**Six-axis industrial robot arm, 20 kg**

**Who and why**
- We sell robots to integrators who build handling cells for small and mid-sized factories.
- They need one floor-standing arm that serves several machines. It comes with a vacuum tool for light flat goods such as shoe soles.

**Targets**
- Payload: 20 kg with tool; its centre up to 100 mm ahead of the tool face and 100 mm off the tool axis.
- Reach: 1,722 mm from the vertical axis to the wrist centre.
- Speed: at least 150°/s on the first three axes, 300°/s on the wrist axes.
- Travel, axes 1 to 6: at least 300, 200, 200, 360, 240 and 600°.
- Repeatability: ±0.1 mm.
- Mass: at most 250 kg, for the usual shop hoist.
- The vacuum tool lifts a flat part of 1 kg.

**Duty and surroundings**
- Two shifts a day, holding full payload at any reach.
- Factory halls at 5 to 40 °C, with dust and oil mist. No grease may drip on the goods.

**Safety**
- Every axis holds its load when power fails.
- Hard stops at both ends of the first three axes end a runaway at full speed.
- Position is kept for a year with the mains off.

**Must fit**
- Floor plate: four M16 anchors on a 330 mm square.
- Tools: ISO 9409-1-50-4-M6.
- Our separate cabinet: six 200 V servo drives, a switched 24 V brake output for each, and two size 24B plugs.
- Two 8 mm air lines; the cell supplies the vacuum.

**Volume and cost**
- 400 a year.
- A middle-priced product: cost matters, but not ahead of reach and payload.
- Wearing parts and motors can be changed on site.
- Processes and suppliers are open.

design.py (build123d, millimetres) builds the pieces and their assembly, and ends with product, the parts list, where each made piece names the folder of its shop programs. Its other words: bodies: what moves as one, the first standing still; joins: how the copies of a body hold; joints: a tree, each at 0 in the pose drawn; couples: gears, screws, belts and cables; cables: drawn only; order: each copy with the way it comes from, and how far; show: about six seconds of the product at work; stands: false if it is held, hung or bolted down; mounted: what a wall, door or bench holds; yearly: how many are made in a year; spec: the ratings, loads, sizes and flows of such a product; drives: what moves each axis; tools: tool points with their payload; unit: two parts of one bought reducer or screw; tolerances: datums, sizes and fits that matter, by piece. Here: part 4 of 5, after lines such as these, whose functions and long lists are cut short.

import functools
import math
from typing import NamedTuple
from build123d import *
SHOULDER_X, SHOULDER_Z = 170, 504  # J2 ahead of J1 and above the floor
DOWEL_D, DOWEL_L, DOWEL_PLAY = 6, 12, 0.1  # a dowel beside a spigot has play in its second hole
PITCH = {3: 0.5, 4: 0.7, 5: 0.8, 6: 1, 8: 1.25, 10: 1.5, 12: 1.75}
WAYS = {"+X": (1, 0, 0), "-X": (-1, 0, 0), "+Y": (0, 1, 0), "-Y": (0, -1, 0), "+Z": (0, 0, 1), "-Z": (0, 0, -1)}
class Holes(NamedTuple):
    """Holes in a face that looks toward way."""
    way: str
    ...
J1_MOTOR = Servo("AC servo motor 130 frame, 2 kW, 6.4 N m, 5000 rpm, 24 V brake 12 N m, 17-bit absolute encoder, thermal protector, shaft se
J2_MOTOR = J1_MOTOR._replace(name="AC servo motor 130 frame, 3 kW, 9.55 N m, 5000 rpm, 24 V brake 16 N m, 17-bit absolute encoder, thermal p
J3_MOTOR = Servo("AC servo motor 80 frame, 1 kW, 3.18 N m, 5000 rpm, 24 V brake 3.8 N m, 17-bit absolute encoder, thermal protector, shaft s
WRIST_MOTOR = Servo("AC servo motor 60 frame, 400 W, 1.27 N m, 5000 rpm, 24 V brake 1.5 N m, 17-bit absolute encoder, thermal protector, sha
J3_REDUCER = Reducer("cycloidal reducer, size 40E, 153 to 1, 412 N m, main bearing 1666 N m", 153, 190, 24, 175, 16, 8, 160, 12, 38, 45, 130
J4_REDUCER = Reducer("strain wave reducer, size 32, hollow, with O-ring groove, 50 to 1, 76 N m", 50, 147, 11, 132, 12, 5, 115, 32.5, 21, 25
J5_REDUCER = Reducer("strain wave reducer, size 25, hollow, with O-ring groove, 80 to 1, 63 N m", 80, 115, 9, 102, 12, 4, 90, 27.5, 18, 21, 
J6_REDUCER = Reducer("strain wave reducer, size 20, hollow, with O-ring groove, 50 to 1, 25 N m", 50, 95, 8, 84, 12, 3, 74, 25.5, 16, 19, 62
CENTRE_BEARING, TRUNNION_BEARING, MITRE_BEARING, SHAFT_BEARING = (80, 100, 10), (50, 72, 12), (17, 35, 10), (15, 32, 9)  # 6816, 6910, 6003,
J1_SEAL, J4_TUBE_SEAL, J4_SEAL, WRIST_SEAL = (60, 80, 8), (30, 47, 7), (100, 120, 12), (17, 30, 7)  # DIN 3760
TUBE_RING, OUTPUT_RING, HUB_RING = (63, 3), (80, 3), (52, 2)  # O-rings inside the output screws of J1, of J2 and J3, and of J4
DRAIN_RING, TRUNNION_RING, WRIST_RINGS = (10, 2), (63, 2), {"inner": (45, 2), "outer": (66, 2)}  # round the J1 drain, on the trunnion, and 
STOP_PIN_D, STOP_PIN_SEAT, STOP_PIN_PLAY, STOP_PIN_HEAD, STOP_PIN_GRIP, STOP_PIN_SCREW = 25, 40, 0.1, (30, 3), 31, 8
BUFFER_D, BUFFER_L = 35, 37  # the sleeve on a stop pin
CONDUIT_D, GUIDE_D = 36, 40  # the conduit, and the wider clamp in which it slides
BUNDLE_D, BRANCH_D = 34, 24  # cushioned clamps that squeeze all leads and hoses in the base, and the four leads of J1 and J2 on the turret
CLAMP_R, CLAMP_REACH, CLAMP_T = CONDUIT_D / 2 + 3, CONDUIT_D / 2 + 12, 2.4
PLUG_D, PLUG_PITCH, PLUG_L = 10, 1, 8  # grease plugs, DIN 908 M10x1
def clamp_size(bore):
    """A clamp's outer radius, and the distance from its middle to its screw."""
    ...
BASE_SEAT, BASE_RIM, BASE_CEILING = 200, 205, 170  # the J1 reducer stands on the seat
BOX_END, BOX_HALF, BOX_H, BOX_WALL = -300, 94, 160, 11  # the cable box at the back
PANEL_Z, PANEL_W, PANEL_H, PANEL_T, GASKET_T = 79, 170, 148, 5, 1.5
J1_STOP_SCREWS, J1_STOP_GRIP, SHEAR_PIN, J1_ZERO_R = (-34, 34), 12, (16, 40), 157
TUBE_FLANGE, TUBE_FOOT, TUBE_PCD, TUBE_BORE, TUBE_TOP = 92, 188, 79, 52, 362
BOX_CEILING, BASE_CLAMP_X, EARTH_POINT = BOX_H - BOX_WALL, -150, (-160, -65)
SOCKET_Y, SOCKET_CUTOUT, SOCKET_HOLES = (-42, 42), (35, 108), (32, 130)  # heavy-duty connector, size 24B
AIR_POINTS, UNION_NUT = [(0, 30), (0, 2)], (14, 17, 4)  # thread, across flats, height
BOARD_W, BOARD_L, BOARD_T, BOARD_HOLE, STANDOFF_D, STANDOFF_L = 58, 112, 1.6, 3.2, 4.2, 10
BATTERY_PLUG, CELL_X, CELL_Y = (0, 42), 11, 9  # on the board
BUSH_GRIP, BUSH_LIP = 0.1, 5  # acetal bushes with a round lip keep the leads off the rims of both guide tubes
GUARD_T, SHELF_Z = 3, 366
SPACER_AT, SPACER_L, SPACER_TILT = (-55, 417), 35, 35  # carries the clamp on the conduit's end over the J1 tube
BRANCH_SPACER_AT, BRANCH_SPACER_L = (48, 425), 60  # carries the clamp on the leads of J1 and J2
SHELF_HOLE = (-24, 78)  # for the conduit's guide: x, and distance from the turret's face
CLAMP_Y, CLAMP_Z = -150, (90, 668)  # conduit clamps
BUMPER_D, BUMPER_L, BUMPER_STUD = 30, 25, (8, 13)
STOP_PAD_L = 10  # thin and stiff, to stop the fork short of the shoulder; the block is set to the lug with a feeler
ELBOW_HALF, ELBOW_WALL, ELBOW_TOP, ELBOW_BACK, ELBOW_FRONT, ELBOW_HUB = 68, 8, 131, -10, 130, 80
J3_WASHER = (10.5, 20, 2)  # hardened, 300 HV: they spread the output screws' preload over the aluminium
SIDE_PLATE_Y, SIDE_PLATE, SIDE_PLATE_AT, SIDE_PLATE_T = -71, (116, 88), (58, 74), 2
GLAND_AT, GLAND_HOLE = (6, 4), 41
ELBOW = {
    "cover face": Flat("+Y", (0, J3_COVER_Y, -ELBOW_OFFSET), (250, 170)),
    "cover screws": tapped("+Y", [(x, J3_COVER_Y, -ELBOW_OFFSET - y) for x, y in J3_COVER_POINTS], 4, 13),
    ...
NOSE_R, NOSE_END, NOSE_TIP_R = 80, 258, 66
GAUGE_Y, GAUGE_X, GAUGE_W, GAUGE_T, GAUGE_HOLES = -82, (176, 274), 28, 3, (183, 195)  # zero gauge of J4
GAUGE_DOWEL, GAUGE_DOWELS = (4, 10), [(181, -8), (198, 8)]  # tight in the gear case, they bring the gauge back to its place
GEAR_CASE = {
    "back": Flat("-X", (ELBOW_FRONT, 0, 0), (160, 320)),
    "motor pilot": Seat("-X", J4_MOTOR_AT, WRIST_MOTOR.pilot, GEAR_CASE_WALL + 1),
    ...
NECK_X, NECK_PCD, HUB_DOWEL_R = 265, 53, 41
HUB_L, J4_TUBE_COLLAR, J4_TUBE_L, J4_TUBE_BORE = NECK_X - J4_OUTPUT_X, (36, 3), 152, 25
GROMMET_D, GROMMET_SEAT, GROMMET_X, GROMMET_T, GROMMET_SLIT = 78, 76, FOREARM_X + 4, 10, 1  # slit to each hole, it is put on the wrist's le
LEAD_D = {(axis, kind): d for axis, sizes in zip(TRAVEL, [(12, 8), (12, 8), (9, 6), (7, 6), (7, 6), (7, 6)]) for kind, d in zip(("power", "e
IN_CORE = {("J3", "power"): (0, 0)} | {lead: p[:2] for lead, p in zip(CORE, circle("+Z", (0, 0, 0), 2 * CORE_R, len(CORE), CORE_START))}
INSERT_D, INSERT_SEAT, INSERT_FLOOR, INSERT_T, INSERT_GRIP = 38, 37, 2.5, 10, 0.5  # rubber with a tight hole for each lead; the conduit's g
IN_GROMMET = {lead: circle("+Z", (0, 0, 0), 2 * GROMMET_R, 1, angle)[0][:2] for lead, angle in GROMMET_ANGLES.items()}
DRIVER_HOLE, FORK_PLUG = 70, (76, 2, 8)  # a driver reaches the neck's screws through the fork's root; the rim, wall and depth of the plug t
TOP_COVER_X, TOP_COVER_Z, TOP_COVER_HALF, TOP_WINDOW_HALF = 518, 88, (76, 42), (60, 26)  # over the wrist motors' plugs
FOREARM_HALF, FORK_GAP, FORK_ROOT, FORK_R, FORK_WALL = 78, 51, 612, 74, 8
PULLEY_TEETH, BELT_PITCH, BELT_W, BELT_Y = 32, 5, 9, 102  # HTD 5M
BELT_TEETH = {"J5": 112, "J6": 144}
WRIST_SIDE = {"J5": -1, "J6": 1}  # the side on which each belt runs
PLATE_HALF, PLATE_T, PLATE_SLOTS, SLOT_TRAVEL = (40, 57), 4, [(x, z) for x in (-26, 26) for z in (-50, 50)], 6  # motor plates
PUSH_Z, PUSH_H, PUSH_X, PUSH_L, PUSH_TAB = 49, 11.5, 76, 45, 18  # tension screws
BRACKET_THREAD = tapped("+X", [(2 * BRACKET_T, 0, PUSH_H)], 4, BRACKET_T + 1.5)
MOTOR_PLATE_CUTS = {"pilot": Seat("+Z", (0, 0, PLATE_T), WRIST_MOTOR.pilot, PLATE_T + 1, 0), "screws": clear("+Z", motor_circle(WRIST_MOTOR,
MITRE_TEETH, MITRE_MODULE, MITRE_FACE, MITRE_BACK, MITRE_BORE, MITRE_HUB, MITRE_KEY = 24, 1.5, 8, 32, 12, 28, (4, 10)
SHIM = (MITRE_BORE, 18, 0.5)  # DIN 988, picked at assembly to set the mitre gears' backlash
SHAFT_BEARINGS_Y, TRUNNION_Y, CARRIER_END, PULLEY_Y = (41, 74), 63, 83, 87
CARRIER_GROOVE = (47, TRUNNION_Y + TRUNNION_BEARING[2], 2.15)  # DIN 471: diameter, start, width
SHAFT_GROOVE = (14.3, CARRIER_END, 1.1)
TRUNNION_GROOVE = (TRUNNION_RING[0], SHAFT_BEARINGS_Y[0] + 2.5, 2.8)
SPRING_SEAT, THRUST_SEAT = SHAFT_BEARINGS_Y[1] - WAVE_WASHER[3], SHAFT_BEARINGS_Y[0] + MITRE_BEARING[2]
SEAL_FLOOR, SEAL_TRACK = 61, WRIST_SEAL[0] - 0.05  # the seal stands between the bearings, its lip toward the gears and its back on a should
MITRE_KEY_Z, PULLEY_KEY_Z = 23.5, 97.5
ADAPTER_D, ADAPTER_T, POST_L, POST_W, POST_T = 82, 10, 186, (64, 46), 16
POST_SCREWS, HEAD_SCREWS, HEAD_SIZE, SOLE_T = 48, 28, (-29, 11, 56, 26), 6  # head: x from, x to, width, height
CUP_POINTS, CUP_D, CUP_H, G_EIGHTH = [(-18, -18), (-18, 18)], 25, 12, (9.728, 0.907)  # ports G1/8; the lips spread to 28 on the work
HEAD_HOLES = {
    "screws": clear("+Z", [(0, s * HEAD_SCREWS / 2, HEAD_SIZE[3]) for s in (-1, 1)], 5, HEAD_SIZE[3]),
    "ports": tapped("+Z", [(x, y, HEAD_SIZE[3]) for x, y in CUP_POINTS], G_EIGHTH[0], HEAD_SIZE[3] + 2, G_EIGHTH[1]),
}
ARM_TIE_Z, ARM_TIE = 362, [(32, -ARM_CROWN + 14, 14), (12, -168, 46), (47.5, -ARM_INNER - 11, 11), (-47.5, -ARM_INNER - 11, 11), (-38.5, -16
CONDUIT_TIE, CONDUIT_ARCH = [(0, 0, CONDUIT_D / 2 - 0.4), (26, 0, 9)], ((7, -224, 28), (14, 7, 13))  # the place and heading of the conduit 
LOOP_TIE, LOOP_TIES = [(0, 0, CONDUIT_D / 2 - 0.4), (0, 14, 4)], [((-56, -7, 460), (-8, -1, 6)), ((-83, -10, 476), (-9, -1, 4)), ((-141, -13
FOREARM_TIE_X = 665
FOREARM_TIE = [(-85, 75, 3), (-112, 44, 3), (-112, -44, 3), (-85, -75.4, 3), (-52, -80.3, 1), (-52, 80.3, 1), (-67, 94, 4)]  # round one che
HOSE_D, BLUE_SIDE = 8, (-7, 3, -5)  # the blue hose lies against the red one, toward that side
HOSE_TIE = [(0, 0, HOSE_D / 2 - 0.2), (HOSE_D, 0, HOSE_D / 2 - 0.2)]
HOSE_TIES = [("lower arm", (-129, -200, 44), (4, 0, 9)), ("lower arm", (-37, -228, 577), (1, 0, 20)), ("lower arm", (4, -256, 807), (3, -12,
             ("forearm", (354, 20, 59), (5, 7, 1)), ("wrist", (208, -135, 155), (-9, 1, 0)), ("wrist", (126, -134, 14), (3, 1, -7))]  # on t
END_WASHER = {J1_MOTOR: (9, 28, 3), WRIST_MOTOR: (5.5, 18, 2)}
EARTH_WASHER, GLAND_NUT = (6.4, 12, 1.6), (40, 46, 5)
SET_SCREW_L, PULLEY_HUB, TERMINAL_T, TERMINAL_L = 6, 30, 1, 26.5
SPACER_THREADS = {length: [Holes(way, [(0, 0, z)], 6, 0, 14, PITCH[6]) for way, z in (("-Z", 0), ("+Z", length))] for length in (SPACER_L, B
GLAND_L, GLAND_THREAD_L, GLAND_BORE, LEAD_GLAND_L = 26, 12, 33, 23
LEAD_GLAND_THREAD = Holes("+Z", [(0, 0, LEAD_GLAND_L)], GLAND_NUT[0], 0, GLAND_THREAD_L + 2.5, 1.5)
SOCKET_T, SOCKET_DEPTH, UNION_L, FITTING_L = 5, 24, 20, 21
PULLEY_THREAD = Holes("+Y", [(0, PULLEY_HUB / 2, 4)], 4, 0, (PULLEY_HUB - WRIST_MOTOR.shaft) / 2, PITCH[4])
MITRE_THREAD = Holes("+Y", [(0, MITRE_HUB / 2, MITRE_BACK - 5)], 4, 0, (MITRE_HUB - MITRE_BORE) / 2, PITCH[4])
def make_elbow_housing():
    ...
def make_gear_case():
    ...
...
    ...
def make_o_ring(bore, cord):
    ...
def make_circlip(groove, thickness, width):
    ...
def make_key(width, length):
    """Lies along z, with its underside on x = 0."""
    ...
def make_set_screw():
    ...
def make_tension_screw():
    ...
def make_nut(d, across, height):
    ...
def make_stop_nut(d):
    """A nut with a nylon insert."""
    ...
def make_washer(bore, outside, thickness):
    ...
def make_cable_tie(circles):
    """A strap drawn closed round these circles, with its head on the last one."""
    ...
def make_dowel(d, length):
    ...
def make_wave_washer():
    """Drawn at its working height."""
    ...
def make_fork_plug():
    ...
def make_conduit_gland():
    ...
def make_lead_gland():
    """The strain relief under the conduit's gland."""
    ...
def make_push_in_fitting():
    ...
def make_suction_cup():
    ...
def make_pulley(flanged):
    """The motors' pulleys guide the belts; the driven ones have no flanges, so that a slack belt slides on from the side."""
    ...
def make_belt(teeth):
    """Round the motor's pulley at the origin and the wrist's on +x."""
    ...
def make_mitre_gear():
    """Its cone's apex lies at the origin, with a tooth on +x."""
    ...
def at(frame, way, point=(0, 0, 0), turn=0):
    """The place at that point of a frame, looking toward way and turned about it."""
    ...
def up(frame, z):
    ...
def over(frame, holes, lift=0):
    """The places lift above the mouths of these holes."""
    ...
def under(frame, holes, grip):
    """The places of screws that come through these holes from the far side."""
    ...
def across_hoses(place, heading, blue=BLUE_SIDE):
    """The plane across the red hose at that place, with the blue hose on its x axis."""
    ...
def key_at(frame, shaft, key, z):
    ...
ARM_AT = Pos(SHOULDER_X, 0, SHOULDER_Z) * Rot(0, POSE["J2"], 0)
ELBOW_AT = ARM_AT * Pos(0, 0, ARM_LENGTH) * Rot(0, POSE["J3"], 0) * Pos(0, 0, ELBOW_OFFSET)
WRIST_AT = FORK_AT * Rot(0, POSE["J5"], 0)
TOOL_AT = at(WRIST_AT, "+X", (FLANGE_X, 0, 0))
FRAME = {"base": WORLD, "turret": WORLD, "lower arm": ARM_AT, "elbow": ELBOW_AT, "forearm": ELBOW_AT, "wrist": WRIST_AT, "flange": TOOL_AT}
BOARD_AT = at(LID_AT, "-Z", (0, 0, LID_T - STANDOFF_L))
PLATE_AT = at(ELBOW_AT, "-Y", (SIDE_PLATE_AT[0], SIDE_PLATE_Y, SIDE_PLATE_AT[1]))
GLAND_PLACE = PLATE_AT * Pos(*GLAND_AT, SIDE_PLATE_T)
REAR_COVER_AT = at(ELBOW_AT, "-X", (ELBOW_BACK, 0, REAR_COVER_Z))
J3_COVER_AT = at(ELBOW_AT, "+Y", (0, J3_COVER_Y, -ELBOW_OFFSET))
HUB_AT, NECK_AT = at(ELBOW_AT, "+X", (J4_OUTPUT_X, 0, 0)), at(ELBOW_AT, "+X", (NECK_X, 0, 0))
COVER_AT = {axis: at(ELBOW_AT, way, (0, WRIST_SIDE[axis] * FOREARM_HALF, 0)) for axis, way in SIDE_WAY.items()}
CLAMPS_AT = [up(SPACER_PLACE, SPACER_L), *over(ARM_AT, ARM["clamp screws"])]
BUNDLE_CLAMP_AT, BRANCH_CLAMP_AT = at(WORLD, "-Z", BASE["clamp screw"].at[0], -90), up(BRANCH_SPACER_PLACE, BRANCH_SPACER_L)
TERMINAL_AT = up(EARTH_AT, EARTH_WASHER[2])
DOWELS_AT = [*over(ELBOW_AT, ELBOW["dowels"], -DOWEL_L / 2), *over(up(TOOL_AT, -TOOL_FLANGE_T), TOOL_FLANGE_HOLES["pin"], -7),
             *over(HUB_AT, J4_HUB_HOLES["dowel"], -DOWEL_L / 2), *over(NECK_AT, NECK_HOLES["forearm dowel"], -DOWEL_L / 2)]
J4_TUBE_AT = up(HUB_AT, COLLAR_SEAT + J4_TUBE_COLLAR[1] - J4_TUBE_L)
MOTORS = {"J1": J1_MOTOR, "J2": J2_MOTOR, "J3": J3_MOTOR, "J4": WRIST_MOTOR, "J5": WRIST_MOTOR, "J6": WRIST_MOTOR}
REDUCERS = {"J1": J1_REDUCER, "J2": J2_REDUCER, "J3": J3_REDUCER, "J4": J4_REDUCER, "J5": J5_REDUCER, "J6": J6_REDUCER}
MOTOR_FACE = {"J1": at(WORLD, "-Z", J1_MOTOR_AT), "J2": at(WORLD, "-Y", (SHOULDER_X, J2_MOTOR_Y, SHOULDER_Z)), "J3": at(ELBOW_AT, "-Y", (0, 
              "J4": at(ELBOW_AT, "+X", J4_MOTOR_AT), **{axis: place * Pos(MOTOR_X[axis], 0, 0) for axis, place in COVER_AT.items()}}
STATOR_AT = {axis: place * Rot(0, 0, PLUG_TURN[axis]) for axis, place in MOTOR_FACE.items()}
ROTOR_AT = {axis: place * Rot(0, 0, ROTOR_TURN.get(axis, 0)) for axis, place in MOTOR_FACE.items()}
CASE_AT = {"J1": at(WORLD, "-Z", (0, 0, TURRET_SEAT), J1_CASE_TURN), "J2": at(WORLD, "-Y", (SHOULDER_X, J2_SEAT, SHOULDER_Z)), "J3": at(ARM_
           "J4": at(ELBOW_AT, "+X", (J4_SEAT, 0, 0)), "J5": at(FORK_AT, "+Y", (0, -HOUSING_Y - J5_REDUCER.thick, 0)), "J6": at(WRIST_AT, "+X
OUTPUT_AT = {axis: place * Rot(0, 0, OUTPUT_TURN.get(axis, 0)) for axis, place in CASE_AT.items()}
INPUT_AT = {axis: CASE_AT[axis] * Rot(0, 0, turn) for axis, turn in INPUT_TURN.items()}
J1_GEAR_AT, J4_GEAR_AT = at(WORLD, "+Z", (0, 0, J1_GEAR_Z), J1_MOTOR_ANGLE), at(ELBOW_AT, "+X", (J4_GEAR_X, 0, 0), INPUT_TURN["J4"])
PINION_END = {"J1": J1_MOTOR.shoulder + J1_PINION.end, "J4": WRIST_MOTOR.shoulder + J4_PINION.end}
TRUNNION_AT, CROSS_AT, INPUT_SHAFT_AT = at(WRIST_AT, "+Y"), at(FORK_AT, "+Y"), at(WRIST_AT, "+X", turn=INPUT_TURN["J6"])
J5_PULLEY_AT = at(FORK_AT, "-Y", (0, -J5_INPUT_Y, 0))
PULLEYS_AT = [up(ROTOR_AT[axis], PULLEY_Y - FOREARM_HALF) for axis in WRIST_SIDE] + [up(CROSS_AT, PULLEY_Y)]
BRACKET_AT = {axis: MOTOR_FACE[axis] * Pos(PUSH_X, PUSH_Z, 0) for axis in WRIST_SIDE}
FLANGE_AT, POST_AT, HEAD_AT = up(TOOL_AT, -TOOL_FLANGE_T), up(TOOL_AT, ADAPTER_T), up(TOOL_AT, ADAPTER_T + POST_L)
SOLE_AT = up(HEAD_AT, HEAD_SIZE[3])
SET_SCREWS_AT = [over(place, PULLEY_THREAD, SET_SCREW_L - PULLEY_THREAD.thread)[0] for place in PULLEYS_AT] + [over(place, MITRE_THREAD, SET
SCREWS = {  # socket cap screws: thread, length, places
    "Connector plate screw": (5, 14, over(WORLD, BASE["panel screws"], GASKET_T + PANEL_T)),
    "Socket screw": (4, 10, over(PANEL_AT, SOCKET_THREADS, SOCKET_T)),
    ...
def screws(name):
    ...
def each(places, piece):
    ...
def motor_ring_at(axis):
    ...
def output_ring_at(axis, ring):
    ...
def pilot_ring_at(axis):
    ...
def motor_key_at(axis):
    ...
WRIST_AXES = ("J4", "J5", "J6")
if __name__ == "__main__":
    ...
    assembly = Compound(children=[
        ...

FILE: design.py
        STATOR_AT["J3"] * make_motor_stator(J3_MOTOR),  # J3 motor stator-1
        STATOR_AT["J3"] * make_motor_brake(J3_MOTOR),  # J3 motor brake-1
        STATOR_AT["J3"] * make_motor_encoder(J3_MOTOR),  # J3 motor encoder-1
        ROTOR_AT["J3"] * make_motor_rotor(J3_MOTOR),  # J3 motor rotor-1
        motor_key_at("J3") * make_key(*J3_MOTOR.key),  # Key 6x20-1
        motor_ring_at("J3") * make_o_ring(*motor_ring(J3_MOTOR)),  # J3 motor O-ring-1
        ELBOW_AT * make_elbow_housing(),  # Elbow housing-1
        *each(over(ELBOW_AT, ELBOW["output screws"]), make_washer(*J3_WASHER)),  # J3 output washer
        J3_COVER_AT * make_j3_motor_cover(),  # J3 motor cover-1
        REAR_COVER_AT * make_rear_cover(),  # Rear cover-1
        up(ARM_AT, ARM_TIE_Z) * make_cable_tie(ARM_TIE),  # Arm cable tie-1
        at(ELBOW_AT, "+X", (FOREARM_TIE_X, 0, 0)) * make_cable_tie(FOREARM_TIE),  # Forearm cable tie-1
        *each([FRAME[link] * across_hoses(place, heading).location for link, place, heading in HOSE_TIES], make_cable_tie(HOSE_TIE)),  # Hose tie
        ELBOW_AT * Plane(CONDUIT_ARCH[0], (9, -5, -7), CONDUIT_ARCH[1]).location * make_cable_tie(CONDUIT_TIE),  # Conduit cable tie-1
        *each([Plane(place, Vector(0, 0, 1).cross(Vector(heading)), heading).location for place, heading in LOOP_TIES], make_cable_tie(LOOP_TIE)),  # Loop cable tie
        PLATE_AT * make_side_plate(),  # Side plate-1
        GLAND_PLACE * make_lead_gland(),  # Lead gland-1
        up(GLAND_PLACE, INSERT_FLOOR) * make_gland_insert(),  # Gland insert-1
        up(GLAND_PLACE, LEAD_GLAND_L) * make_conduit_gland(),  # Conduit gland-1
        at(PLATE_AT, "-Z", (*GLAND_AT, 0)) * make_nut(*GLAND_NUT),  # Gland nut-1
        *each(DOWELS_AT, make_dowel(DOWEL_D, DOWEL_L)),  # Dowel
        ELBOW_AT * make_gear_case(),  # Gear case-1
        at(ELBOW_AT, "+Y", (0, GAUGE_Y - GAUGE_T, 0)) * make_zero_gauge(),  # Zero gauge-1
        *each(over(ELBOW_AT, GEAR_CASE["gauge dowels"], GAUGE_T - GAUGE_DOWEL[1]), make_dowel(*GAUGE_DOWEL)),  # Gauge dowel
        *each([STATOR_AT[axis] for axis in WRIST_AXES], make_motor_stator(WRIST_MOTOR)),  # Wrist motor stator
        *each([STATOR_AT[axis] for axis in WRIST_AXES], make_motor_brake(WRIST_MOTOR)),  # Wrist motor brake
        *each([STATOR_AT[axis] for axis in WRIST_AXES], make_motor_encoder(WRIST_MOTOR)),  # Wrist motor encoder
        *each([ROTOR_AT[axis] for axis in WRIST_AXES], make_motor_rotor(WRIST_MOTOR)),  # Wrist motor rotor
        *each([motor_key_at(axis) for axis in WRIST_AXES] + [key_at(CROSS_AT, WRIST_MOTOR.shaft, WRIST_MOTOR.key, PULLEY_KEY_Z)], make_key(*WRIST_MOTOR.key)),  # Key 5x16
        motor_ring_at("J4") * make_o_ring(*motor_ring(WRIST_MOTOR)),  # J4 motor O-ring-1
        up(ROTOR_AT["J4"], WRIST_MOTOR.shoulder) * make_j4_pinion(),  # J4 pinion-1
        up(ROTOR_AT["J4"], PINION_END["J4"]) * make_washer(*END_WASHER[WRIST_MOTOR]),  # J4 pinion washer-1
        J4_GEAR_AT * make_j4_centre_gear(),  # J4 centre gear-1
        CASE_AT["J4"] * make_reducer_case(J4_REDUCER),  # J4 reducer case-1
        OUTPUT_AT["J4"] * make_reducer_output(J4_REDUCER),  # J4 reducer output-1
        INPUT_AT["J4"] * make_reducer_input(J4_REDUCER),  # J4 reducer input-1
        pilot_ring_at("J4") * make_o_ring(*pilot_ring(J4_REDUCER)[:2]),  # J4 reducer O-ring-1
        at(ELBOW_AT, "+X", (ELBOW_FRONT + 0.5, 0, 0)) * make_shaft_seal(J4_TUBE_SEAL),  # J4 tube seal-1
        J4_TUBE_AT * make_j4_guide_tube(),  # J4 guide tube-1
        at(J4_TUBE_AT, "-Z") * make_j4_tube_bush(),  # J4 tube bush-1
        HUB_AT * make_j4_output_hub(),  # J4 output hub-1
        output_ring_at("J4", HUB_RING) * make_o_ring(*HUB_RING),  # J4 hub O-ring-1
        CASE_AT["J4"] * make_nose_cap(),  # Nose cap-1
        at(ELBOW_AT, "-X", (NOSE_END - 0.5, 0, 0)) * make_shaft_seal(J4_SEAL),  # J4 hub seal-1
        NECK_AT * make_neck(),  # Neck-1
        at(ELBOW_AT, "+X", (GROMMET_X, 0, 0)) * make_neck_grommet(),  # Neck grommet-1
        ELBOW_AT * make_forearm(),  # Forearm-1
        at(ELBOW_AT, "+X", (FORK_ROOT, 0, 0)) * make_fork_plug(),  # Fork plug-1
        ELBOW_AT * Pos(TOP_COVER_X, 0, TOP_COVER_Z) * make_top_cover(),  # Top cover-1
        *each(COVER_AT.values(), make_side_cover()),  # Side cover
        *each([MOTOR_FACE[axis] for axis in WRIST_SIDE], make_motor_plate()),  # Motor plate
        *each([place for axis in WRIST_SIDE for place in over(MOTOR_FACE[axis], MOTOR_PLATE_CUTS["screws"])], make_stop_nut(5)),  # Motor nut
        *each(BRACKET_AT.values(), make_tension_bracket()),  # Tension bracket
        *each([at(MOTOR_FACE[axis], "+X", (PLATE_HALF[0] + 2 * PLATE_T + PUSH_L, PUSH_Z, PUSH_H)) for axis in WRIST_SIDE], make_tension_screw()),  # Tension screw
        *each([over(place, BRACKET_THREAD)[0] for place in BRACKET_AT.values()], make_nut(4, 7, 3.2)),  # Lock nut
        *each(PULLEYS_AT[:2], make_pulley(flanged=True)),  # Pulley
        PULLEYS_AT[2] * make_pulley(flanged=False),  # J6 pulley-1
        *each(SET_SCREWS_AT, make_set_screw()),  # Set screw, thread lock
        up(MOTOR_FACE["J5"], BELT_Y - FOREARM_HALF) * make_belt(BELT_TEETH["J5"]),  # J5 belt-1
        up(MOTOR_FACE["J6"], BELT_Y - FOREARM_HALF) * make_belt(BELT_TEETH["J6"]),  # J6 belt-1
        J5_PULLEY_AT * make_j5_pulley(),  # J5 pulley-1
        CASE_AT["J5"] * make_reducer_case(J5_REDUCER),  # J5 reducer case-1
        OUTPUT_AT["J5"] * make_reducer_output(J5_REDUCER),  # J5 reducer output-1
        INPUT_AT["J5"] * make_reducer_input(J5_REDUCER),  # J5 reducer input-1
        WRIST_AT * make_wrist_body(),  # Wrist body-1
        output_ring_at("J5", WRIST_RINGS["inner"]) * make_o_ring(*WRIST_RINGS["inner"]),  # J5 inner O-ring-1
        output_ring_at("J5", WRIST_RINGS["outer"]) * make_o_ring(*WRIST_RINGS["outer"]),  # J5 outer O-ring-1
        up(TRUNNION_AT, TRUNNION_GROOVE[1] + TRUNNION_GROOVE[2] / 2) * make_o_ring(*TRUNNION_RING),  # Trunnion O-ring-1
        up(TRUNNION_AT, SPRING_SEAT) * make_wave_washer(),  # Wave washer-1
        TRUNNION_AT * make_wrist_trunnion(),  # Wrist trunnion-1
        CROSS_AT * make_bearing_housing(),  # Bearing housing-1
        up(TRUNNION_AT, TRUNNION_Y) * make_bearing_ring(TRUNNION_BEARING, outer=False),  # Trunnion bearing inner ring-1
        up(CROSS_AT, TRUNNION_Y) * make_bearing_ring(TRUNNION_BEARING, outer=True),  # Trunnion bearing outer ring-1
        up(TRUNNION_AT, CARRIER_GROOVE[1]) * make_circlip(CARRIER_GROOVE[0], 2, 5),  # Trunnion circlip-1
        CROSS_AT * make_j6_cross_shaft(),  # J6 cross shaft-1
        up(CROSS_AT, SHAFT_BEARINGS_Y[0]) * make_bearing_ring(MITRE_BEARING, outer=False),  # Mitre bearing inner ring-1
        up(TRUNNION_AT, SHAFT_BEARINGS_Y[0]) * make_bearing_ring(MITRE_BEARING, outer=True),  # Mitre bearing outer ring-1
        at(TRUNNION_AT, "-Z", (0, 0, SEAL_FLOOR)) * make_shaft_seal(WRIST_SEAL),  # Cross shaft seal-1

        up(CROSS_AT, SHAFT_BEARINGS_Y[1]) * make_bearing_ring(SHAFT_BEARING, outer=False),  # Shaft bearing inner ring-1
        up(TRUNNION_AT, SHAFT_BEARINGS_Y[1]) * make_bearing_ring(SHAFT_BEARING, outer=True),  # Shaft bearing outer ring-1
        up(CROSS_AT, SHAFT_GROOVE[1]) * make_circlip(SHAFT_GROOVE[0], 1, 2.2),  # Shaft circlip-1
        *each([CROSS_AT, INPUT_SHAFT_AT], make_mitre_gear()),  # Mitre gear
        *each([up(place, MITRE_BACK) for place in (CROSS_AT, INPUT_SHAFT_AT)], make_washer(*SHIM)),  # Shim
        *each([key_at(place, MITRE_BORE, MITRE_KEY, MITRE_KEY_Z) for place in (CROSS_AT, INPUT_SHAFT_AT)], make_key(*MITRE_KEY)),  # Key 4x10
        INPUT_SHAFT_AT * make_j6_input_shaft(),  # J6 input shaft-1
        CASE_AT["J6"] * make_reducer_case(J6_REDUCER),  # J6 reducer case-1
        OUTPUT_AT["J6"] * make_reducer_output(J6_REDUCER),  # J6 reducer output-1
        INPUT_AT["J6"] * make_reducer_input(J6_REDUCER),  # J6 reducer input-1
        pilot_ring_at("J6") * make_o_ring(*pilot_ring(J6_REDUCER)[:2]),  # J6 reducer O-ring-1
        FLANGE_AT * make_tool_flange(),  # Tool flange-1
        TOOL_AT * make_tool_adapter(),  # Tool adapter-1
        POST_AT * make_tool_post(),  # Tool post-1
        HEAD_AT * make_tool_head(),  # Tool head-1
        SOLE_AT * make_tool_plate(),  # Tool plate-1
        *each(over(HEAD_AT, HEAD_HOLES["ports"], SOLE_T), make_suction_cup()),  # Suction cup
        *each(under(HEAD_AT, HEAD_HOLES["ports"], HEAD_SIZE[3]), make_push_in_fitting()),  # Push-in fitting
        *screws("Connector plate screw"),  # Connector plate screw
        *screws("Socket screw"),  # Socket screw
        *screws("Earth screw"),  # Earth screw
        *screws("J1 stop screw"),  # J1 stop screw
        *screws("Battery lid screw"),  # Battery lid screw
        *screws("Board screw"),  # Board screw
        *screws("J1 tube screw"),  # J1 tube screw
        *screws("J1 output screw"),  # J1 output screw
        *screws("J1 case screw"),  # J1 case screw
        *screws("J1 gear screw, thread lock"),  # J1 gear screw, thread lock
        *screws("J1 pinion screw, thread lock"),  # J1 pinion screw, thread lock
        *screws("J1 motor screw"),  # J1 motor screw
        *screws("Buffer screw"),  # Buffer screw
        *screws("Guard screw"),  # Guard screw
        *screws("Rating plate screw"),  # Rating plate screw
        *screws("Clamp screw"),  # Clamp screw
        *screws("Spacer screw"),  # Spacer screw
        *screws("Guide screw"),  # Guide screw
        *screws("J2 case screw"),  # J2 case screw
        *screws("J2 draw screw, thread lock"),  # J2 draw screw, thread lock
        *screws("J2 motor screw"),  # J2 motor screw
        *screws("J2 output screw"),  # J2 output screw
        *screws("J3 stop screw"),  # J3 stop screw
        *screws("J3 case screw"),  # J3 case screw
        *screws("J3 output screw, thread lock"),  # J3 output screw, thread lock
        *screws("J3 draw screw, thread lock"),  # J3 draw screw, thread lock
        *screws("J3 motor screw"),  # J3 motor screw
        *screws("J3 cover screw"),  # J3 cover screw
        *screws("Rear cover screw"),  # Rear cover screw
        *screws("Blanking screw"),  # Blanking screw
        *screws("Side plate screw, thread lock"),  # Side plate screw, thread lock
        *screws("Gear case screw"),  # Gear case screw
        *screws("Gauge screw"),  # Gauge screw
        *screws("J4 pinion screw, thread lock"),  # J4 pinion screw, thread lock
        *screws("J4 motor screw, thread sealant"),  # J4 motor screw, thread sealant
        *screws("J4 gear screw, thread lock"),  # J4 gear screw, thread lock
        *screws("Nose cap screw"),  # Nose cap screw
        *screws("J4 output screw"),  # J4 output screw
        *screws("Neck screw"),  # Neck screw
        *screws("Forearm screw"),  # Forearm screw
        *screws("Top cover screw"),  # Top cover screw
        *screws("J5 case screw"),  # J5 case screw
        *screws("J5 output screw"),  # J5 output screw
        *screws("J5 pulley screw, thread lock"),  # J5 pulley screw, thread lock
        *screws("Trunnion screw"),  # Trunnion screw
        *screws("Housing screw"),  # Housing screw
        *screws("Input shaft screw, thread lock"),  # Input shaft screw, thread lock
        *screws("J6 case screw"),  # J6 case screw
        *screws("J6 output screw"),  # J6 output screw
        *screws("J5 motor screw"),  # J5 motor screw
        *screws("J6 motor screw"),  # J6 motor screw
        *screws("J5 plate screw"),  # J5 plate screw
        *screws("J6 plate screw"),  # J6 plate screw
        *screws("J5 bracket screw"),  # J5 bracket screw
        *screws("J6 bracket screw"),  # J6 bracket screw
        *screws("J5 cover screw"),  # J5 cover screw
        *screws("J6 cover screw"),  # J6 cover screw
        *screws("Adapter screw"),  # Adapter screw
        *screws("Post screw"),  # Post screw
        *screws("Tool plate screw"),  # Tool plate screw
    ])


# ================================================================ harness and hoses: points (link, place, heading) in each link's own frame
MOTOR_LINK = {"J1": "turret", "J2": "turret", "J3": "elbow", "J4": "elbow", "J5": "forearm", "J6": "forearm"}
EAST, NORTH, RISE, FALL = (1, 0, 0), (0, 1, 0), (0, 0, 1), (0, 0, -1)
CONDUIT_Y, CONDUIT_Z = CLAMP_Y - CLAMP_R, SHELF_Z - 2 * GUARD_T - CLAMP_R - (GUIDE_D - CONDUIT_D) / 2
GLAND_X, GLAND_Z = SIDE_PLATE_AT[0] + GLAND_AT[0], SIDE_PLATE_AT[1] + GLAND_AT[1]
GLAND_Y = SIDE_PLATE_Y - SIDE_PLATE_T
SOCKET_BACK, UNION_BACK = (BOX_END - GASKET_T - PANEL_T + depth for depth in (SOCKET_DEPTH, UNION_L))
IN_END_CLAMP = tuple((CLAMPS_AT[0] * Pos(-CLAMP_REACH, 0, CLAMP_R)).position), (-math.tan(math.radians(SPACER_TILT)), 0, 1)
CONDUIT = [("turret", (-8, -3, TUBE_TOP + BUSH_LIP + 1), RISE), ("turret", *IN_END_CLAMP), *(("turret", *tie) for tie in LOOP_TIES), ("turret", (-236, -88, 412), (0, -9, -8)),
           ("turret", (-126, CONDUIT_Y, CONDUIT_Z), EAST), ("turret", (SHELF_HOLE[0], CONDUIT_Y, CONDUIT_Z), EAST), ("turret", (42, CONDUIT_Y, CONDUIT_Z), EAST),
           ("turret", (143, CONDUIT_Y, 387), (7, 0, 8)), ("lower arm", (0, CONDUIT_Y, -10), RISE), *(("lower arm", (0, CONDUIT_Y, z), RISE) for z in (CLAMP_Z[0], CLAMP_Z[1] + 8)),
           ("lower arm", (-20, -199, 766), (-5, -11, 16)), ("elbow", (-37, -245, -71), (1, -2, 20)), ("elbow", *CONDUIT_ARCH),
           *(("elbow", (GLAND_X, GLAND_Y - LEAD_GLAND_L - depth, GLAND_Z), NORTH) for depth in (GLAND_L - 4, 4))]
LEADS = list(LEAD_D)
BASE_CLAMP_Z = BOX_CEILING - clamp_size(BUNDLE_D)[0]
IN_BUNDLE = dict(zip([*LEADS, "red", "blue"], [(0.6, 11), (1.4, 1.2), (10.9, -1.7), (10.1, 8.2), (-4.4, -4.9), (-8.3, 11.3), (-5.9, 2.9), (2.9, -5.6), (-12.1, -6.1), (-14, 0), (-12.1, 6.1), (-7.6, -11.7), (7.1, -10.9), (-0.7, -13)]))  # as they lie under the J1 tube
BASE_LOOP = [("base", (48, 94, 87), (9, -1, -5)), ("base", (130, 5, 36), (1, -10, -1)), ("base", (39, -122, 32), (-10, -1, 0)), ("base", (-32, -89, 48), (-5, 8, 4)), ("base", (-33, -21, 95), (5, 6, 6)),
             ("base", (0, 0, BASE_CEILING), RISE)]  # a slack turn round the base spreads J1's twist over 1 m of every lead
IN_BRANCH_CLAMP = {("J1", "power"): (-3, 5), ("J1", "encoder"): (-6.8, -4), ("J2", "power"): (3, -5), ("J2", "encoder"): (6.8, 4)}
IN_J1_TUBE = {("J1", "power"): (8, 14.5), ("J1", "encoder"): (10, 4), ("J2", "power"): (16, -4), ("J2", "encoder"): (17.5, 7), "red": (12, -15), "blue": (4.5, -19)}
IN_J4_TUBE = {("J5", "power"): (4, 5), ("J5", "encoder"): (5, -4), ("J6", "power"): (-5, -4), ("J6", "encoder"): (-4, 5)}
WRIST_LOOP = [("elbow", (54, -38, 43), (-2, 1, -10)), ("elbow", (48, -26, -30), (1, 4, -10)), ("elbow", (62, -26, -120), (1, 2, -10)), ("elbow", (60, 7, -147), (-1, 10, 0)), ("elbow", (54, 40, -120), (0, 3, 10)),
              ("elbow", (86, 42, 30), (1, 1, 10)), ("elbow", (33, 37, 93), (-10, -4, 3)), ("elbow", (-16, 29, 98), (-10, -2, 1)), ("elbow", (-65, 10, 51), (1, -4, -10)), ("elbow", (-14, -10, 14), (10, -2, 2)),
              ("elbow", (80, 0, 0), EAST), ("elbow", (NECK_X - J4_TUBE_L, 0, 0), EAST), ("forearm", (NECK_X + 40, 0, 0), EAST)]  # a slack loop down the elbow and through its rear cover spreads J4's twist over 1.15 m of the wrist's leads
BRANCHES = {  # from the turret's clamp, the gland or the grommet to the motor: points on the way, and the heading into the plug
    ("J1", "power"): ([], (-1, 0, 0)),
    ("J1", "encoder"): ([((8, 15, 490), (-3, 2, 8))], RISE),
    ("J2", "power"): ([((58, 38, 478), (6, 8, 1))], NORTH),
    ("J2", "encoder"): ([((52, 52, 494), (5, 8, 3)), ((96, 160, SHOULDER_Z + 4), NORTH)], NORTH),
    ("J3", "power"): ([((73, -36, 56), (3, 4, -10)), ((97, -44, -65), (0, 3, -10)), ((100, -8, -116), (0, 10, -5)), ((93, 33, -128), (-4, 10, 0))], (-1, 0, 0)),
    ("J3", "encoder"): ([((91, -40, 48), (5, 2, -10)), ((101, -54, -60), (0, 1, -10)), ((94, -13, -141), (0, 10, -3)), ((88, 60, -143), (-1, 10, 0)), ((80, 99, -142), (-4, 10, 0))], (-1, 0, 0)),
    ("J4", "power"): ([((87, -31, 91), (6, 10, 4)), ((103, 35, 97), (-3, 10, 2)), ((67, 54, 113), (-10, -3, 3)), ((45, 24, 117), (0, -10, -1))], (3, -6, -7)),
    ("J4", "encoder"): ([((46, -37, 92), (-10, 5, 1)), ((-17, -39, 64), (-8, -1, 0)), ((-58, -14, 87), (0, 11, 8)), ((-26, 12, 106), EAST)], (1, -1, -2)),
    ("J5", "power"): ([((440, 8, 42), (5, -1, 5)), ((490, -4, 56), (9, -1, -1))], (5, 0, -2)),
    ("J5", "encoder"): ([((440, 26, 30), (5, 1, 5)), ((490, 40, 44), (5, 1, 0))], (5, 1, -2)),
    ("J6", "power"): ([((438, -2, 38), (5, 2, 3))], (5, 3, -2)),
    ("J6", "encoder"): ([((438, -33, 28), (5, -3, 4))], (5, -2, -2)),
}
# The hoses bow out below the conduit's tie, which is their slack for J3. Past it they bow out again and cross to the far side of the forearm, which is their slack for J4
OVER_FOREARM = {("forearm", (418, 84, 104), (7, 3, 4)): (0, 4, 7), ("forearm", (497, 78, 116), (9, -3, 0)): (0, 4, 7), ("forearm", (590, 4, 106), (9, -8, -1)): (6, 7, 0)}  # and the side on which the blue one lies
RED_HOSE = [("turret", (-2, -30, 398), (-6, -4, 4)), ("turret", (-54, -44, 402), (-9, -2, -1)), ("turret", (-134, -120, 376), (0, -7, -1)), ("turret", (-108, -190, 362), (6, -6, -3)), ("turret", (-44, -210, 342), EAST),
            ("turret", (3, -204, 385), (2, 0, 7)),
            HOSE_TIES[0], ("lower arm", (-75, -210, 190), (3, -1, 9)), ("lower arm", (-46, -219, 330), (1, 0, 20)), ("lower arm", (-40, -226, 490), RISE), HOSE_TIES[1],
            ("lower arm", (-27, -232, 690), (1, -1, 6)), HOSE_TIES[2], ("elbow", (0, -302, -54), (1, 0, 8)), ("elbow", (27, -239, 15), (7, 2, 6)), HOSE_TIES[3], ("elbow", (205, -264, 85), (8, 0, -2)),
            ("elbow", (300, -197, 50), (3, 10, 0)), HOSE_TIES[4], *OVER_FOREARM, ("forearm", (FOREARM_TIE_X, -67, 94), (12, -7, -1)),
            ("forearm", (761, -136, 58), (6, -4, -6)), ("wrist", (112, -158, 41), EAST), ("wrist", (199, -160, 61), (8, 0, 3)), ("wrist", (255, -150, 108), (0, 1, 7)), HOSE_TIES[5],
            ("wrist", (123, -132, 94), (-3, 0, -8)), HOSE_TIES[6], ("wrist", (178, -141, -30), (8, 1, -1))]  # past the last tie both hoses bow out from the post, which is their slack for J6
BLUE_END = [("wrist", (112, -154, 31), EAST), ("wrist", (199, -152, 41), (8, 0, 2)), ("wrist", (265, -138, 98), (0, 1, 7)), HOSE_TIES[5],  # the hoses part past the wrist, but for the last two ties
            ("wrist", (124, -124, 94), (-3, 0, -8)), HOSE_TIES[6], ("wrist", (176, -140, -40), (8, 1, -1))]
BATTERY_LOOP = [("base", (-222, -62, 105), (5, -2, -4)), ("base", (-185, -62, 55), FALL), ("base", (-205, -25, 25), (-1, 3, 0)), ("base", (-215, 45, 32), (0, 3, 1)), ("base", (-225, 68, 80), RISE)]  # the lid lifts off on it


def point(frame, xyz=(0, 0, 0)):
    return [round(v, 4) for v in (frame * Pos(xyz)).position]


def toward(frame, way="+Z"):
    return [round(v, 7) for v in (frame * Pos(Vector(WAYS.get(way) or way).normalized())).position - frame.position]


def route(points):
    return [[link, point(FRAME[link], xyz), toward(FRAME[link], way)] for link, xyz, way in points]


def alongside(points, off):
    """A lead's way beside these points, without twist, off the last one by so much in its link's frame."""
    off, way = (FRAME[points[-1][0]] * Pos(off)).position - FRAME[points[-1][0]].position, []
    for link, place, heading in route(points)[::-1]:
        this, last = Vector(heading), Vector(way[0][2] if way else heading)
        off -= (this + last) * off.dot(this) / (1 + this.dot(last))
        way.insert(0, [link, [round(v, 2) for v in Vector(place) + off], heading])
    return way


def round_the_base(name):
    """A lead's or a hose's way through the base's clamp and round the loop."""
    clamp = [("base", (BASE_CLAMP_X + end, 0, BASE_CLAMP_Z), EAST) for end in (-10, 10)]
    return alongside(clamp + BASE_LOOP, (*IN_BUNDLE[name], 0))


def up_the_base(name, start, x, y):
    """From a place on the connector plate to the top of the J1 tube."""
    return route([("base", start, EAST)]) + round_the_base(name) + route([("base", (x, y, TUBE_FOOT + 60), RISE), ("turret", (x, y, TUBE_TOP - 8), RISE)])


def into_plug(axis, kind):
    """The last stretch of a lead; the large motors have angled plugs."""
    (points, heading), link, motor = BRANCHES[axis, kind], MOTOR_LINK[axis], MOTORS[axis]
    tip, way = Vector(plug_places(motor)[kind == "encoder"]), toward(FRAME[link], heading)
    back, radius = (0, 0) if link != "turret" else (8, motor.flange / 8) if kind == "power" else (5, motor.flange / 10)
    return route([(link, *step) for step in points]) + [[link, point(Pos(Vector(way) * -radius) * STATOR_AT[axis], tip - (back, 0, 0)), way]]


def lead(*name):
    axis, kind = name
    _, y, z = round_the_base(name)[0][1]
    start = (SOCKET_BACK, SOCKET_Y[kind == "encoder"] + y, PANEL_Z - 6 + 3 * (z - BASE_CLAMP_Z))
    if name in IN_BRANCH_CLAMP:
        (r, reach), (u, v) = clamp_size(BRANCH_D), IN_BRANCH_CLAMP[name]
        way = up_the_base(name, start, *IN_J1_TUBE[name]) + route([("turret", point(BRANCH_CLAMP_AT, (u - reach, end, r + v)), RISE) for end in (8, -8)])
    else:
        u, v = IN_CORE[name]
        inside = alongside(CONDUIT, (u, 0, v))
        way = up_the_base(name, start, *inside[0][1][:2])[:-1] + inside + route([("elbow", (GLAND_X + u, GLAND_Y + 3, GLAND_Z + v), NORTH)])
    if name in IN_J4_TUBE:
        way += alongside(WRIST_LOOP, (0, *IN_J4_TUBE[name])) + route([("forearm", (GROMMET_X + end, *IN_GROMMET[name]), EAST) for end in (-2, GROMMET_T)])
    return {"d": LEAD_D[name], "finish": "black rubber", "through": way + into_plug(axis, kind)}


def beside_red(link, place, heading):
    return link, across_hoses(place, heading, OVER_FOREARM.get((link, place, heading), BLUE_SIDE)).from_local_coords((HOSE_D, 0)), heading


def hose(colour, k, points):
    x, y = CUP_POINTS[1 - k]
    return {"d": HOSE_D, "finish": f"{colour} plastic", "through": up_the_base(colour, (UNION_BACK, 0, PANEL_Z - AIR_POINTS[k][1]), *IN_J1_TUBE[colour])
            + route(points + [("flange", (x, y, ADAPTER_T + POST_L - FITTING_L - depth), RISE) for depth in (10, -12)])}


CABLES = [
    {"d": CONDUIT_D, "finish": "black rubber", "through": route(CONDUIT)},  # a hollow corrugated conduit with the leads of J3 to J6 inside
    *(lead(axis, kind) for axis, kind in LEADS),
    hose("red", 0, RED_HOSE),
    hose("blue", 1, [beside_red(*step) if step in RED_HOSE else step for step in [step for step in RED_HOSE if step[0] != "wrist"] + BLUE_END]),
    {"d": 5, "finish": "grey rubber", "through": [["base", point(BOARD_AT, (*BATTERY_PLUG, BOARD_T)), list(FALL)], *route(BATTERY_LOOP), ["base", [SOCKET_BACK, SOCKET_Y[1], PANEL_Z + 46], [-1, 0, 0]]]},
    {"d": 4, "finish": "green rubber", "through": route([("base", (SOCKET_BACK, SOCKET_Y[0], PANEL_Z + 46), EAST), ("base", (-235, -58, 134), (9, -3, 3)), ("base", point(TERMINAL_AT, (TERMINAL_L - 2, 0, 2.8)), EAST)])},
]


# ================================================================ the product
ORANGE, BLACK, STEEL = "#f59a0a paint", "black paint", "steel"


def made(name, material, finish):
    return {name: {"folder": name.lower().replace(" ", "_"), "material": material, "finish": finish}}


def female(holes):
    """A bought piece's tapped holes."""
    return [{"male": False, "d": holes.d, "pitch": holes.pitch, "from": list(p), "to": list(Vector(p) - Vector(WAYS[holes.way]) * holes.thread)} for p in holes.at]


def male(d, pitch, length):
    return [{"male": True, "d": d, "pitch": pitch, "from": [0, 0, 0], "to": [0, 0, -length]}]


def bought(name, material, finish, grams, threads=(), **more):
    return {"bought": name, "material": material, "finish": finish, "grams": grams, **({"threads": threads} if threads else {}), **more}


def motor_pieces(title, motor):
    shares = {"stator": 0.54, "brake": 0.2, "encoder": 0.04, "rotor": 0.22}
    return {f"{title} {part}": bought(motor.name, STEEL, STEEL if part == "rotor" else BLACK, round(share * motor.grams), female(end_thread(motor)) if part == "rotor" else ()) for part, share in shares.items()}


def reducer_pieces(axis):
    unit = REDUCERS[axis]
    paint = ORANGE if is_cycloidal(unit) else "blackened steel"
    return {f"{axis} reducer case": bought(unit.name, STEEL, paint, unit.grams[0]), f"{axis} reducer output": bought(unit.name, STEEL, paint, unit.grams[1], female(output_threads(unit))),
            f"{axis} reducer input": bought(unit.name, STEEL, STEEL, unit.grams[2], female(input_threads(unit)) if unit.hollow else ())}


def o_ring(bore, cord, *_):
    return {"bought": f"ORING {bore:g}x{cord:g}"}


def shaft_seal(size, grams, compound="NBR"):
    return bought("rotary shaft seal {} x {} x {}, type A, {}".format(*size, compound.lower()), f"rubber {compound}", "black rubber", grams)


def parallel_key(width, length):
    return bought(f"parallel key, round ends, {width} x {width} x {length}", "steel C45", STEEL, round(width * width * length * 0.0075, 1))


def bearing(title, name, grams):
    return {f"{title} bearing {ring} ring": bought(name, "bearing steel 100Cr6", STEEL, round(share * grams)) for ring, share in (("inner", 0.4), ("outer", 0.6))}


PIECES = {
    **made("Base", "cast iron", ORANGE), **made("Turret", "ductile iron", ORANGE), **made("Lower arm", "ductile iron", ORANGE),
    **{k: v for name in ("Elbow housing", "Gear case", "Rear cover", "J3 motor cover", "Forearm", "Side cover", "Wrist body") for k, v in made(name, "aluminium A356", ORANGE).items()},
    **made("Nose cap", "aluminium 6061-T6", ORANGE), **made("Neck", "aluminium 6061-T6", ORANGE),
    **{k: v for name in ("J1 centre gear", "J1 pinion", "J4 centre gear", "J4 pinion") for k, v in made(name, "case-hardening steel 16MnCr5", STEEL).items()},
    **{k: v for name in ("J1 stop", "J3 stop", "J1 guide tube", "J4 guide tube", "J4 output hub", "Wrist trunnion", "J6 cross shaft", "J6 input shaft", "Tool flange") for k, v in made(name, "steel C45", "blackened steel").items()},
    **{k: v for name in ("Bearing housing", "J5 pulley", "Tool adapter", "Tool post", "Tool head", "Tool plate") for k, v in made(name, "aluminium 6061-T6", "aluminium").items()},
    **made("Connector plate", "mild steel S235", "zinc steel"), **made("Motor plate", "mild steel S235", "zinc steel"), **made("Tension bracket", "steel DC01", "zinc steel"),
    **made("Battery lid", "steel DC01", ORANGE), **made("Harness guard", "steel DC01", ORANGE), **made("Top cover", "steel DC01", ORANGE),
    **made("Stop pin", "alloy steel 42CrMo4", "blackened steel"), **made("J1 tube bush", "acetal (POM)", "black plastic"), **made("J4 tube bush", "acetal (POM)", "black plastic"),
    **{k: v for name in ("Rating plate", "Side plate", "Zero gauge") for k, v in made(name, "steel DC01", BLACK).items()},
    **{k: v for name in ("Connector plate gasket", "Battery lid gasket", "Neck grommet", "Gland insert") for k, v in made(name, "rubber NBR", "black rubber").items()}, **made("Battery board", "FR4", "green plastic"),
    **motor_pieces("J1 motor", J1_MOTOR), **motor_pieces("J2 motor", J2_MOTOR), **motor_pieces("J3 motor", J3_MOTOR), **motor_pieces("Wrist motor", WRIST_MOTOR),
    **{k: v for axis in REDUCERS for k, v in reducer_pieces(axis).items()},
    **{f"{axis} reducer O-ring": o_ring(*pilot_ring(REDUCERS[axis])) for axis in ("J1", "J2", "J3", "J4", "J6")},
    "Large motor O-ring": o_ring(*motor_ring(J1_MOTOR)), "J3 motor O-ring": o_ring(*motor_ring(J3_MOTOR)), "J4 motor O-ring": o_ring(*motor_ring(WRIST_MOTOR)),
    "J1 tube O-ring": o_ring(*TUBE_RING), "Output O-ring": o_ring(*OUTPUT_RING), "J4 hub O-ring": o_ring(*HUB_RING),
    "J1 drain O-ring": o_ring(*DRAIN_RING), "Trunnion O-ring": o_ring(*TRUNNION_RING), **{f"J5 {name} O-ring": o_ring(*ring) for name, ring in WRIST_RINGS.items()},
    "J1 tube seal": shaft_seal(J1_SEAL, 36), "J4 tube seal": shaft_seal(J4_TUBE_SEAL, 15), "J4 hub seal": shaft_seal(J4_SEAL, 85), "Cross shaft seal": shaft_seal(WRIST_SEAL, 8, "FKM"),
    **bearing("Centre", "deep groove ball bearing 6816, 80 x 100 x 10", 150), **bearing("Trunnion", "deep groove ball bearing 6910-2RS, 50 x 72 x 12", 130),
    "Mitre bearing inner ring": {"bought": "BEARING 6003"}, "Mitre bearing outer ring": {"bought": "BEARING 6003"}, **bearing("Shaft", "deep groove ball bearing 6002-2RS, 15 x 32 x 9", 30),
    "Trunnion circlip": bought("shaft circlip DIN 471 50 x 2, groove 47 x 2.15", "spring steel", "blackened steel", 10, flexible=True),
    "Shaft circlip": bought("shaft circlip DIN 471 15 x 1, groove 14.3 x 1.1", "spring steel", "blackened steel", 0.7, flexible=True),
    "Wave washer": bought("wave spring washer for a bearing of 32, 31.6 x 26.4 x 0.4, 3 high when free, 50 N", "spring steel", STEEL, 0.7, flexible=True),
    "J3 output washer": {"bought": "ISO7089 M10"}, "J1 stop dowel": bought("hardened dowel pin {} m6 x {}, steel, ISO 8734".format(*SHEAR_PIN), "bearing steel 100Cr6", STEEL, 63),
    "Fork plug": bought(f"blanking plug for a hole of {DRIVER_HOLE}, nitrile rubber", "rubber NBR", "black rubber", 16),
    **{f"Key {width}x{length}": parallel_key(width, length) for width, length in (J1_MOTOR.key, J3_MOTOR.key, WRIST_MOTOR.key, MITRE_KEY)},
    "J1 pinion washer": bought("shaft end washer 9 x 28 x 3", STEEL, STEEL, 13), "J4 pinion washer": bought("shaft end washer 5.5 x 18 x 2", STEEL, STEEL, 4),
    "Pulley": bought("timing pulley HTD 5M, 32 teeth, 9 wide, two flanges, bore 14 with keyway", "aluminium 6061-T6", "aluminium", 85, female(PULLEY_THREAD)),
    "J6 pulley": bought("timing pulley HTD 5M, 32 teeth, 9 wide, without flanges, bore 14 with keyway", "aluminium 6061-T6", "aluminium", 75, female(PULLEY_THREAD)),
    **{f"{axis} belt": bought(f"timing belt HTD {teeth * BELT_PITCH}-5M-{BELT_W}", "rubber CR", "black rubber", teeth // 5) for axis, teeth in BELT_TEETH.items()},
    "Mitre gear": bought("mitre gear, module 1.5, 24 teeth, hardened, bore 12 with keyway", STEEL, "blackened steel", 85, female(MITRE_THREAD)),
    "Shim": bought("shim ring {:g} x {:g} x {:g}, steel, DIN 988".format(*SHIM), STEEL, STEEL, 0.6), "Motor nut": {"bought": "ISO7040 M5"}, "Clamp nut": {"bought": "ISO7040 M6"},
    "Set screw, thread lock": {"bought": f"ISO4026 M4x{SET_SCREW_L}"}, "Tension screw": {"bought": f"ISO4017 M4x{PUSH_L}"}, "Lock nut": {"bought": "ISO4032 M4"},
    "Dowel": {"bought": f"ISO2338 {DOWEL_D}x{DOWEL_L}"}, "Gauge dowel": {"bought": "ISO2338 {}x{}".format(*GAUGE_DOWEL)}, "Standoff": {"bought": f"STANDOFF M3x{STANDOFF_L}"}, "Earth nut": {"bought": "ISO4032 M6"},
    "Earth washer": bought("toothed lock washer DIN 6798 A 6.4", "spring steel", "zinc steel", 1), "Earth terminal": bought("crimp ring terminal M6, yellow, 4-6 mm2", "copper", "tin", 2),  # in one piece with its sleeve
    "Grease plug": bought("screw plug DIN 908 M10x1 with sealing ring", STEEL, "zinc steel", 8, male(PLUG_D, PLUG_PITCH, PLUG_L)),
    "Buffer": bought(f"polyurethane buffer sleeve {STOP_PIN_D} x {BUFFER_D} x {BUFFER_L}, 95 Shore A", "TPU", "black plastic", 21),
    **{name: bought("polyurethane stop buffer {} x {}, 95 Shore A, with stud M{} x {}, thread lock".format(BUMPER_D, height, *BUMPER_STUD), STEEL, "black plastic", grams,
                    male(BUMPER_STUD[0], PITCH[BUMPER_STUD[0]], BUMPER_STUD[1])) for name, height, grams in (("Bumper", BUMPER_L, 36), ("Stop pad", STOP_PAD_L, 23))},  # in one piece with its steel foot
    "Forearm cable tie": bought("cable tie 4.8 x 500, nylon, 220 N", "PA6", "white plastic", 3),
    "Arm cable tie": bought("cable tie 4.8 x 450, nylon, 220 N", "PA6", "white plastic", 3),
    **{name: bought("cable tie 4.8 x 190, nylon, 220 N", "PA6", "white plastic", 1.3) for name in ("Conduit cable tie", "Loop cable tie", "Hose tie")},
    "Conduit clamp": bought("cushioned conduit clamp 36, 15 wide, hole 6.6", STEEL, "zinc steel", 30), "Conduit guide": bought("conduit clamp 40, 15 wide, hole 6.6, nylon-lined", STEEL, "zinc steel", 32),
    **{name: bought(f"P-clip {bore} mm, band 15 wide, rubber-lined steel, M6", STEEL, "zinc steel", grams) for name, bore, grams in (("Harness clamp", BUNDLE_D, 29), ("Lead clamp", BRANCH_D, 22))},
    **{name: bought(f"hexagon standoff M6 x {length}, female-female, 10 across flats, steel", STEEL, "zinc steel", grams, [thread for holes in SPACER_THREADS[length] for thread in female(holes)])
       for name, length, grams in (("Clamp spacer", SPACER_L, 18), ("Lead clamp spacer", BRANCH_SPACER_L, 35))},
    "Conduit gland": bought("conduit gland M40x1.5 for conduit 36", "PA6", "black plastic", 32, male(GLAND_NUT[0], 1.5, GLAND_THREAD_L)),
    "Lead gland": bought(f"strain relief gland body M40x1.5, male and female, for an insert of {INSERT_D}", "PA6", "black plastic", 20, male(GLAND_NUT[0], 1.5, GLAND_THREAD_L) + female(LEAD_GLAND_THREAD)),

    "Gland nut": bought("gland lock nut M40x1.5", "brass C360", "nickel", 22, female(Holes("+Z", [(0, 0, GLAND_NUT[2])], GLAND_NUT[0], 0, GLAND_NUT[2], 1.5))),
    "Power socket": bought("heavy-duty connector, bulkhead housing size 24B, keyed modules with 4 contacts of 70 A, 6 of 40 A and 24 of 10 A, 250 V, earth contact", "aluminium A380", "grey paint", 400),
    "Signal socket": bought("heavy-duty connector, bulkhead housing size 24B, keyed insert with 64 contacts of 10 A, 250 V", "aluminium A380", "grey paint", 320),
    "Air union": bought("bulkhead push-in union M14x1 for hose 8", "brass C360", "nickel", 28, male(UNION_NUT[0], 1, UNION_L)),
    "Union nut": bought("bulkhead lock nut M14x1", "brass C360", "nickel", 3, female(Holes("+Z", [(0, 0, UNION_NUT[2])], UNION_NUT[0], 0, UNION_NUT[2], 1))),
    "Push-in fitting": bought("push-in fitting G1/8 for hose 8", "brass C360", "nickel", 12, male(*G_EIGHTH, 6)),
    "Suction cup": bought("vacuum cup 25 with nipple G1/8, sealant-coated thread", "brass C360", "black rubber", 14, male(*G_EIGHTH, SOLE_T + 7)),  # the nitrile cup is one piece with its nipple
    **{name: {"bought": f"ISO4762 M{d}x{length}"} for name, (d, length, _) in SCREWS.items()},
}
COUNT = {name: len(places) for name, (_, _, places) in SCREWS.items()} | {"Air union": 2, "Union nut": 2, "Motor nut": 8, "Standoff": 4, "Suction cup": 2, "Push-in fitting": 2,
                                                                              "Hose tie": len(HOSE_TIES), "Loop cable tie": len(LOOP_TIES), "Gauge dowel": len(GAUGE_DOWELS), "Buffer": 3, "Stop pin": 3, "J3 output washer": J3_REDUCER.out_count}


def named(*names):
    """The copies of these pieces; a name with a number stands for that one copy."""
    return [copy for name in names for copy in ([name] if name not in PIECES else [f"{name}-{k + 1}" for k in range(COUNT.get(name, 1))])]


def numbered(name, *numbers):
    return [f"{name}-{k}" for k in numbers]


def hose_ties(link):
    return [f"Hose tie-{k}" for k, tie in enumerate(HOSE_TIES, 1) if tie[0] == link]


def motor(axis, *parts):
    """Parts of an axis's motor: the fixed ones unless named."""
    return [f"Wrist motor {part}-{WRIST_AXES.index(axis) + 1}" if axis in WRIST_AXES else f"{axis} motor {part}-1" for part in parts or ("stator", "brake", "encoder")]


MOTOR_KEY = {"J1": "Key 6x32-1", "J2": "Key 6x32-2", "J3": "Key 6x20-1", "J4": "Key 5x16-1", "J5": "Key 5x16-2", "J6": "Key 5x16-3"}
BODIES = {
    "base": named("Base"),
    "turret": named("Turret", "J1 reducer case", "J1 reducer O-ring", "J1 case screw", "Centre bearing outer ring", "J1 tube seal", *motor("J1"), "J1 motor screw", *motor("J2"), "J2 motor screw",
                    *numbered("Large motor O-ring", 1, 2), "Buffer", "Stop pin", "Buffer screw", *numbered("Grease plug", 1, 2, 3, 4), "Harness guard", "Guard screw", "Rating plate", "Rating plate screw",
                    "Conduit clamp-1", *numbered("Clamp screw", 1, 5), "Clamp spacer", "Lead clamp", "Lead clamp spacer", "Spacer screw", "Conduit guide", "Guide screw", "Clamp nut", "Loop cable tie", "J2 reducer case", "J2 reducer O-ring", "J2 case screw"),
    "lower arm": named("Lower arm", "J2 reducer output", "J2 output screw", "Output O-ring-1", "Arm cable tie", *hose_ties("lower arm"), "J3 stop", "Stop pad", "Bumper", "J3 stop screw", "J3 reducer case", "J3 reducer O-ring", "J3 case screw", *numbered("Grease plug", 5, 6, 7, 11),
                       *numbered("Conduit clamp", 2, 3), *numbered("Clamp screw", 2, 3)),
    "elbow": named("Elbow housing", "J3 reducer output", "J3 output screw, thread lock", "J3 output washer", "Output O-ring-2", *motor("J3"), "J3 motor O-ring", "J3 motor screw", "J3 motor cover", "J3 cover screw", "Rear cover", "Rear cover screw", "Blanking screw",
                   "Side plate", "Side plate screw, thread lock", "Lead gland", "Gland insert", "Conduit gland", "Gland nut", *numbered("Dowel", 1, 2), "Gear case", "Gear case screw", *numbered("Grease plug", 8, 9, 12), "Zero gauge", "Gauge dowel", "Gauge screw", *motor("J4"),
                   "J4 motor O-ring", "J4 motor screw, thread sealant", "J4 reducer case", "J4 reducer O-ring", "J4 tube seal", "Nose cap", "Nose cap screw", "J4 hub seal",
                   "Conduit cable tie", *hose_ties("elbow")),  # such ties are cinched on the conduit or the hoses and sway with them
    "forearm": named("Forearm", "J4 reducer output", "J4 output hub", "J4 hub O-ring", "J4 output screw", "J4 guide tube", "Neck", "Neck grommet", "Neck screw", "Forearm screw", "Motor nut", *motor("J5"), *motor("J6"), "J5 belt", "J6 belt",
                     *(f"{axis} {kind} screw" for axis in WRIST_SIDE for kind in ("motor", "plate", "bracket", "cover")),
                     *(f"{name}-{k}" for name in ("Side cover", "Motor plate", "Tension bracket", "Tension screw", "Lock nut") for k in (1, 2)),
                     "J5 reducer case", "J5 case screw", "Bearing housing", "Housing screw", "Trunnion bearing outer ring", "J4 tube bush", *numbered("Dowel", 4, 5), "Fork plug", "Top cover", "Top cover screw", "Forearm cable tie", *hose_ties("forearm")),
    "wrist": named("Wrist body", "J5 reducer output", "J5 output screw", "Wrist trunnion", "Trunnion screw", "Trunnion bearing inner ring", "Trunnion circlip", "Mitre bearing outer ring", "Cross shaft seal", "Shaft bearing outer ring",
                   "J6 reducer case", "J6 reducer O-ring", "J6 case screw", "J5 inner O-ring", "J5 outer O-ring", "Trunnion O-ring", "Wave washer", *numbered("Grease plug", 13, 14), *hose_ties("wrist")),
    "flange": named("Tool flange", "J6 reducer output", "J6 output screw", "Dowel-3", "Tool adapter", "Adapter screw", "Tool post", "Post screw", "Tool head", "Tool plate", "Tool plate screw", "Suction cup", "Push-in fitting"),
    "J1 input": named("J1 reducer input", "J1 centre gear", "J1 gear screw, thread lock", "Centre bearing inner ring"),
    "J4 input": named("J4 reducer input", "J4 centre gear", "J4 gear screw, thread lock"),
    "J5 input": named("J5 reducer input", "J5 pulley", "J5 pulley screw, thread lock"),
    "J6 input": named("J6 reducer input", "J6 input shaft", "Input shaft screw, thread lock", "Mitre gear-2", "Shim-2", "Key 4x10-2", "Set screw, thread lock-5"),
    "J6 cross shaft": named("J6 cross shaft", "Mitre bearing inner ring", "Shaft bearing inner ring", "Shaft circlip", "Mitre gear-1", "Shim-1", "Key 4x10-1", "Set screw, thread lock-4", "J6 pulley-1", "Key 5x16-4", "Set screw, thread lock-3"),
}
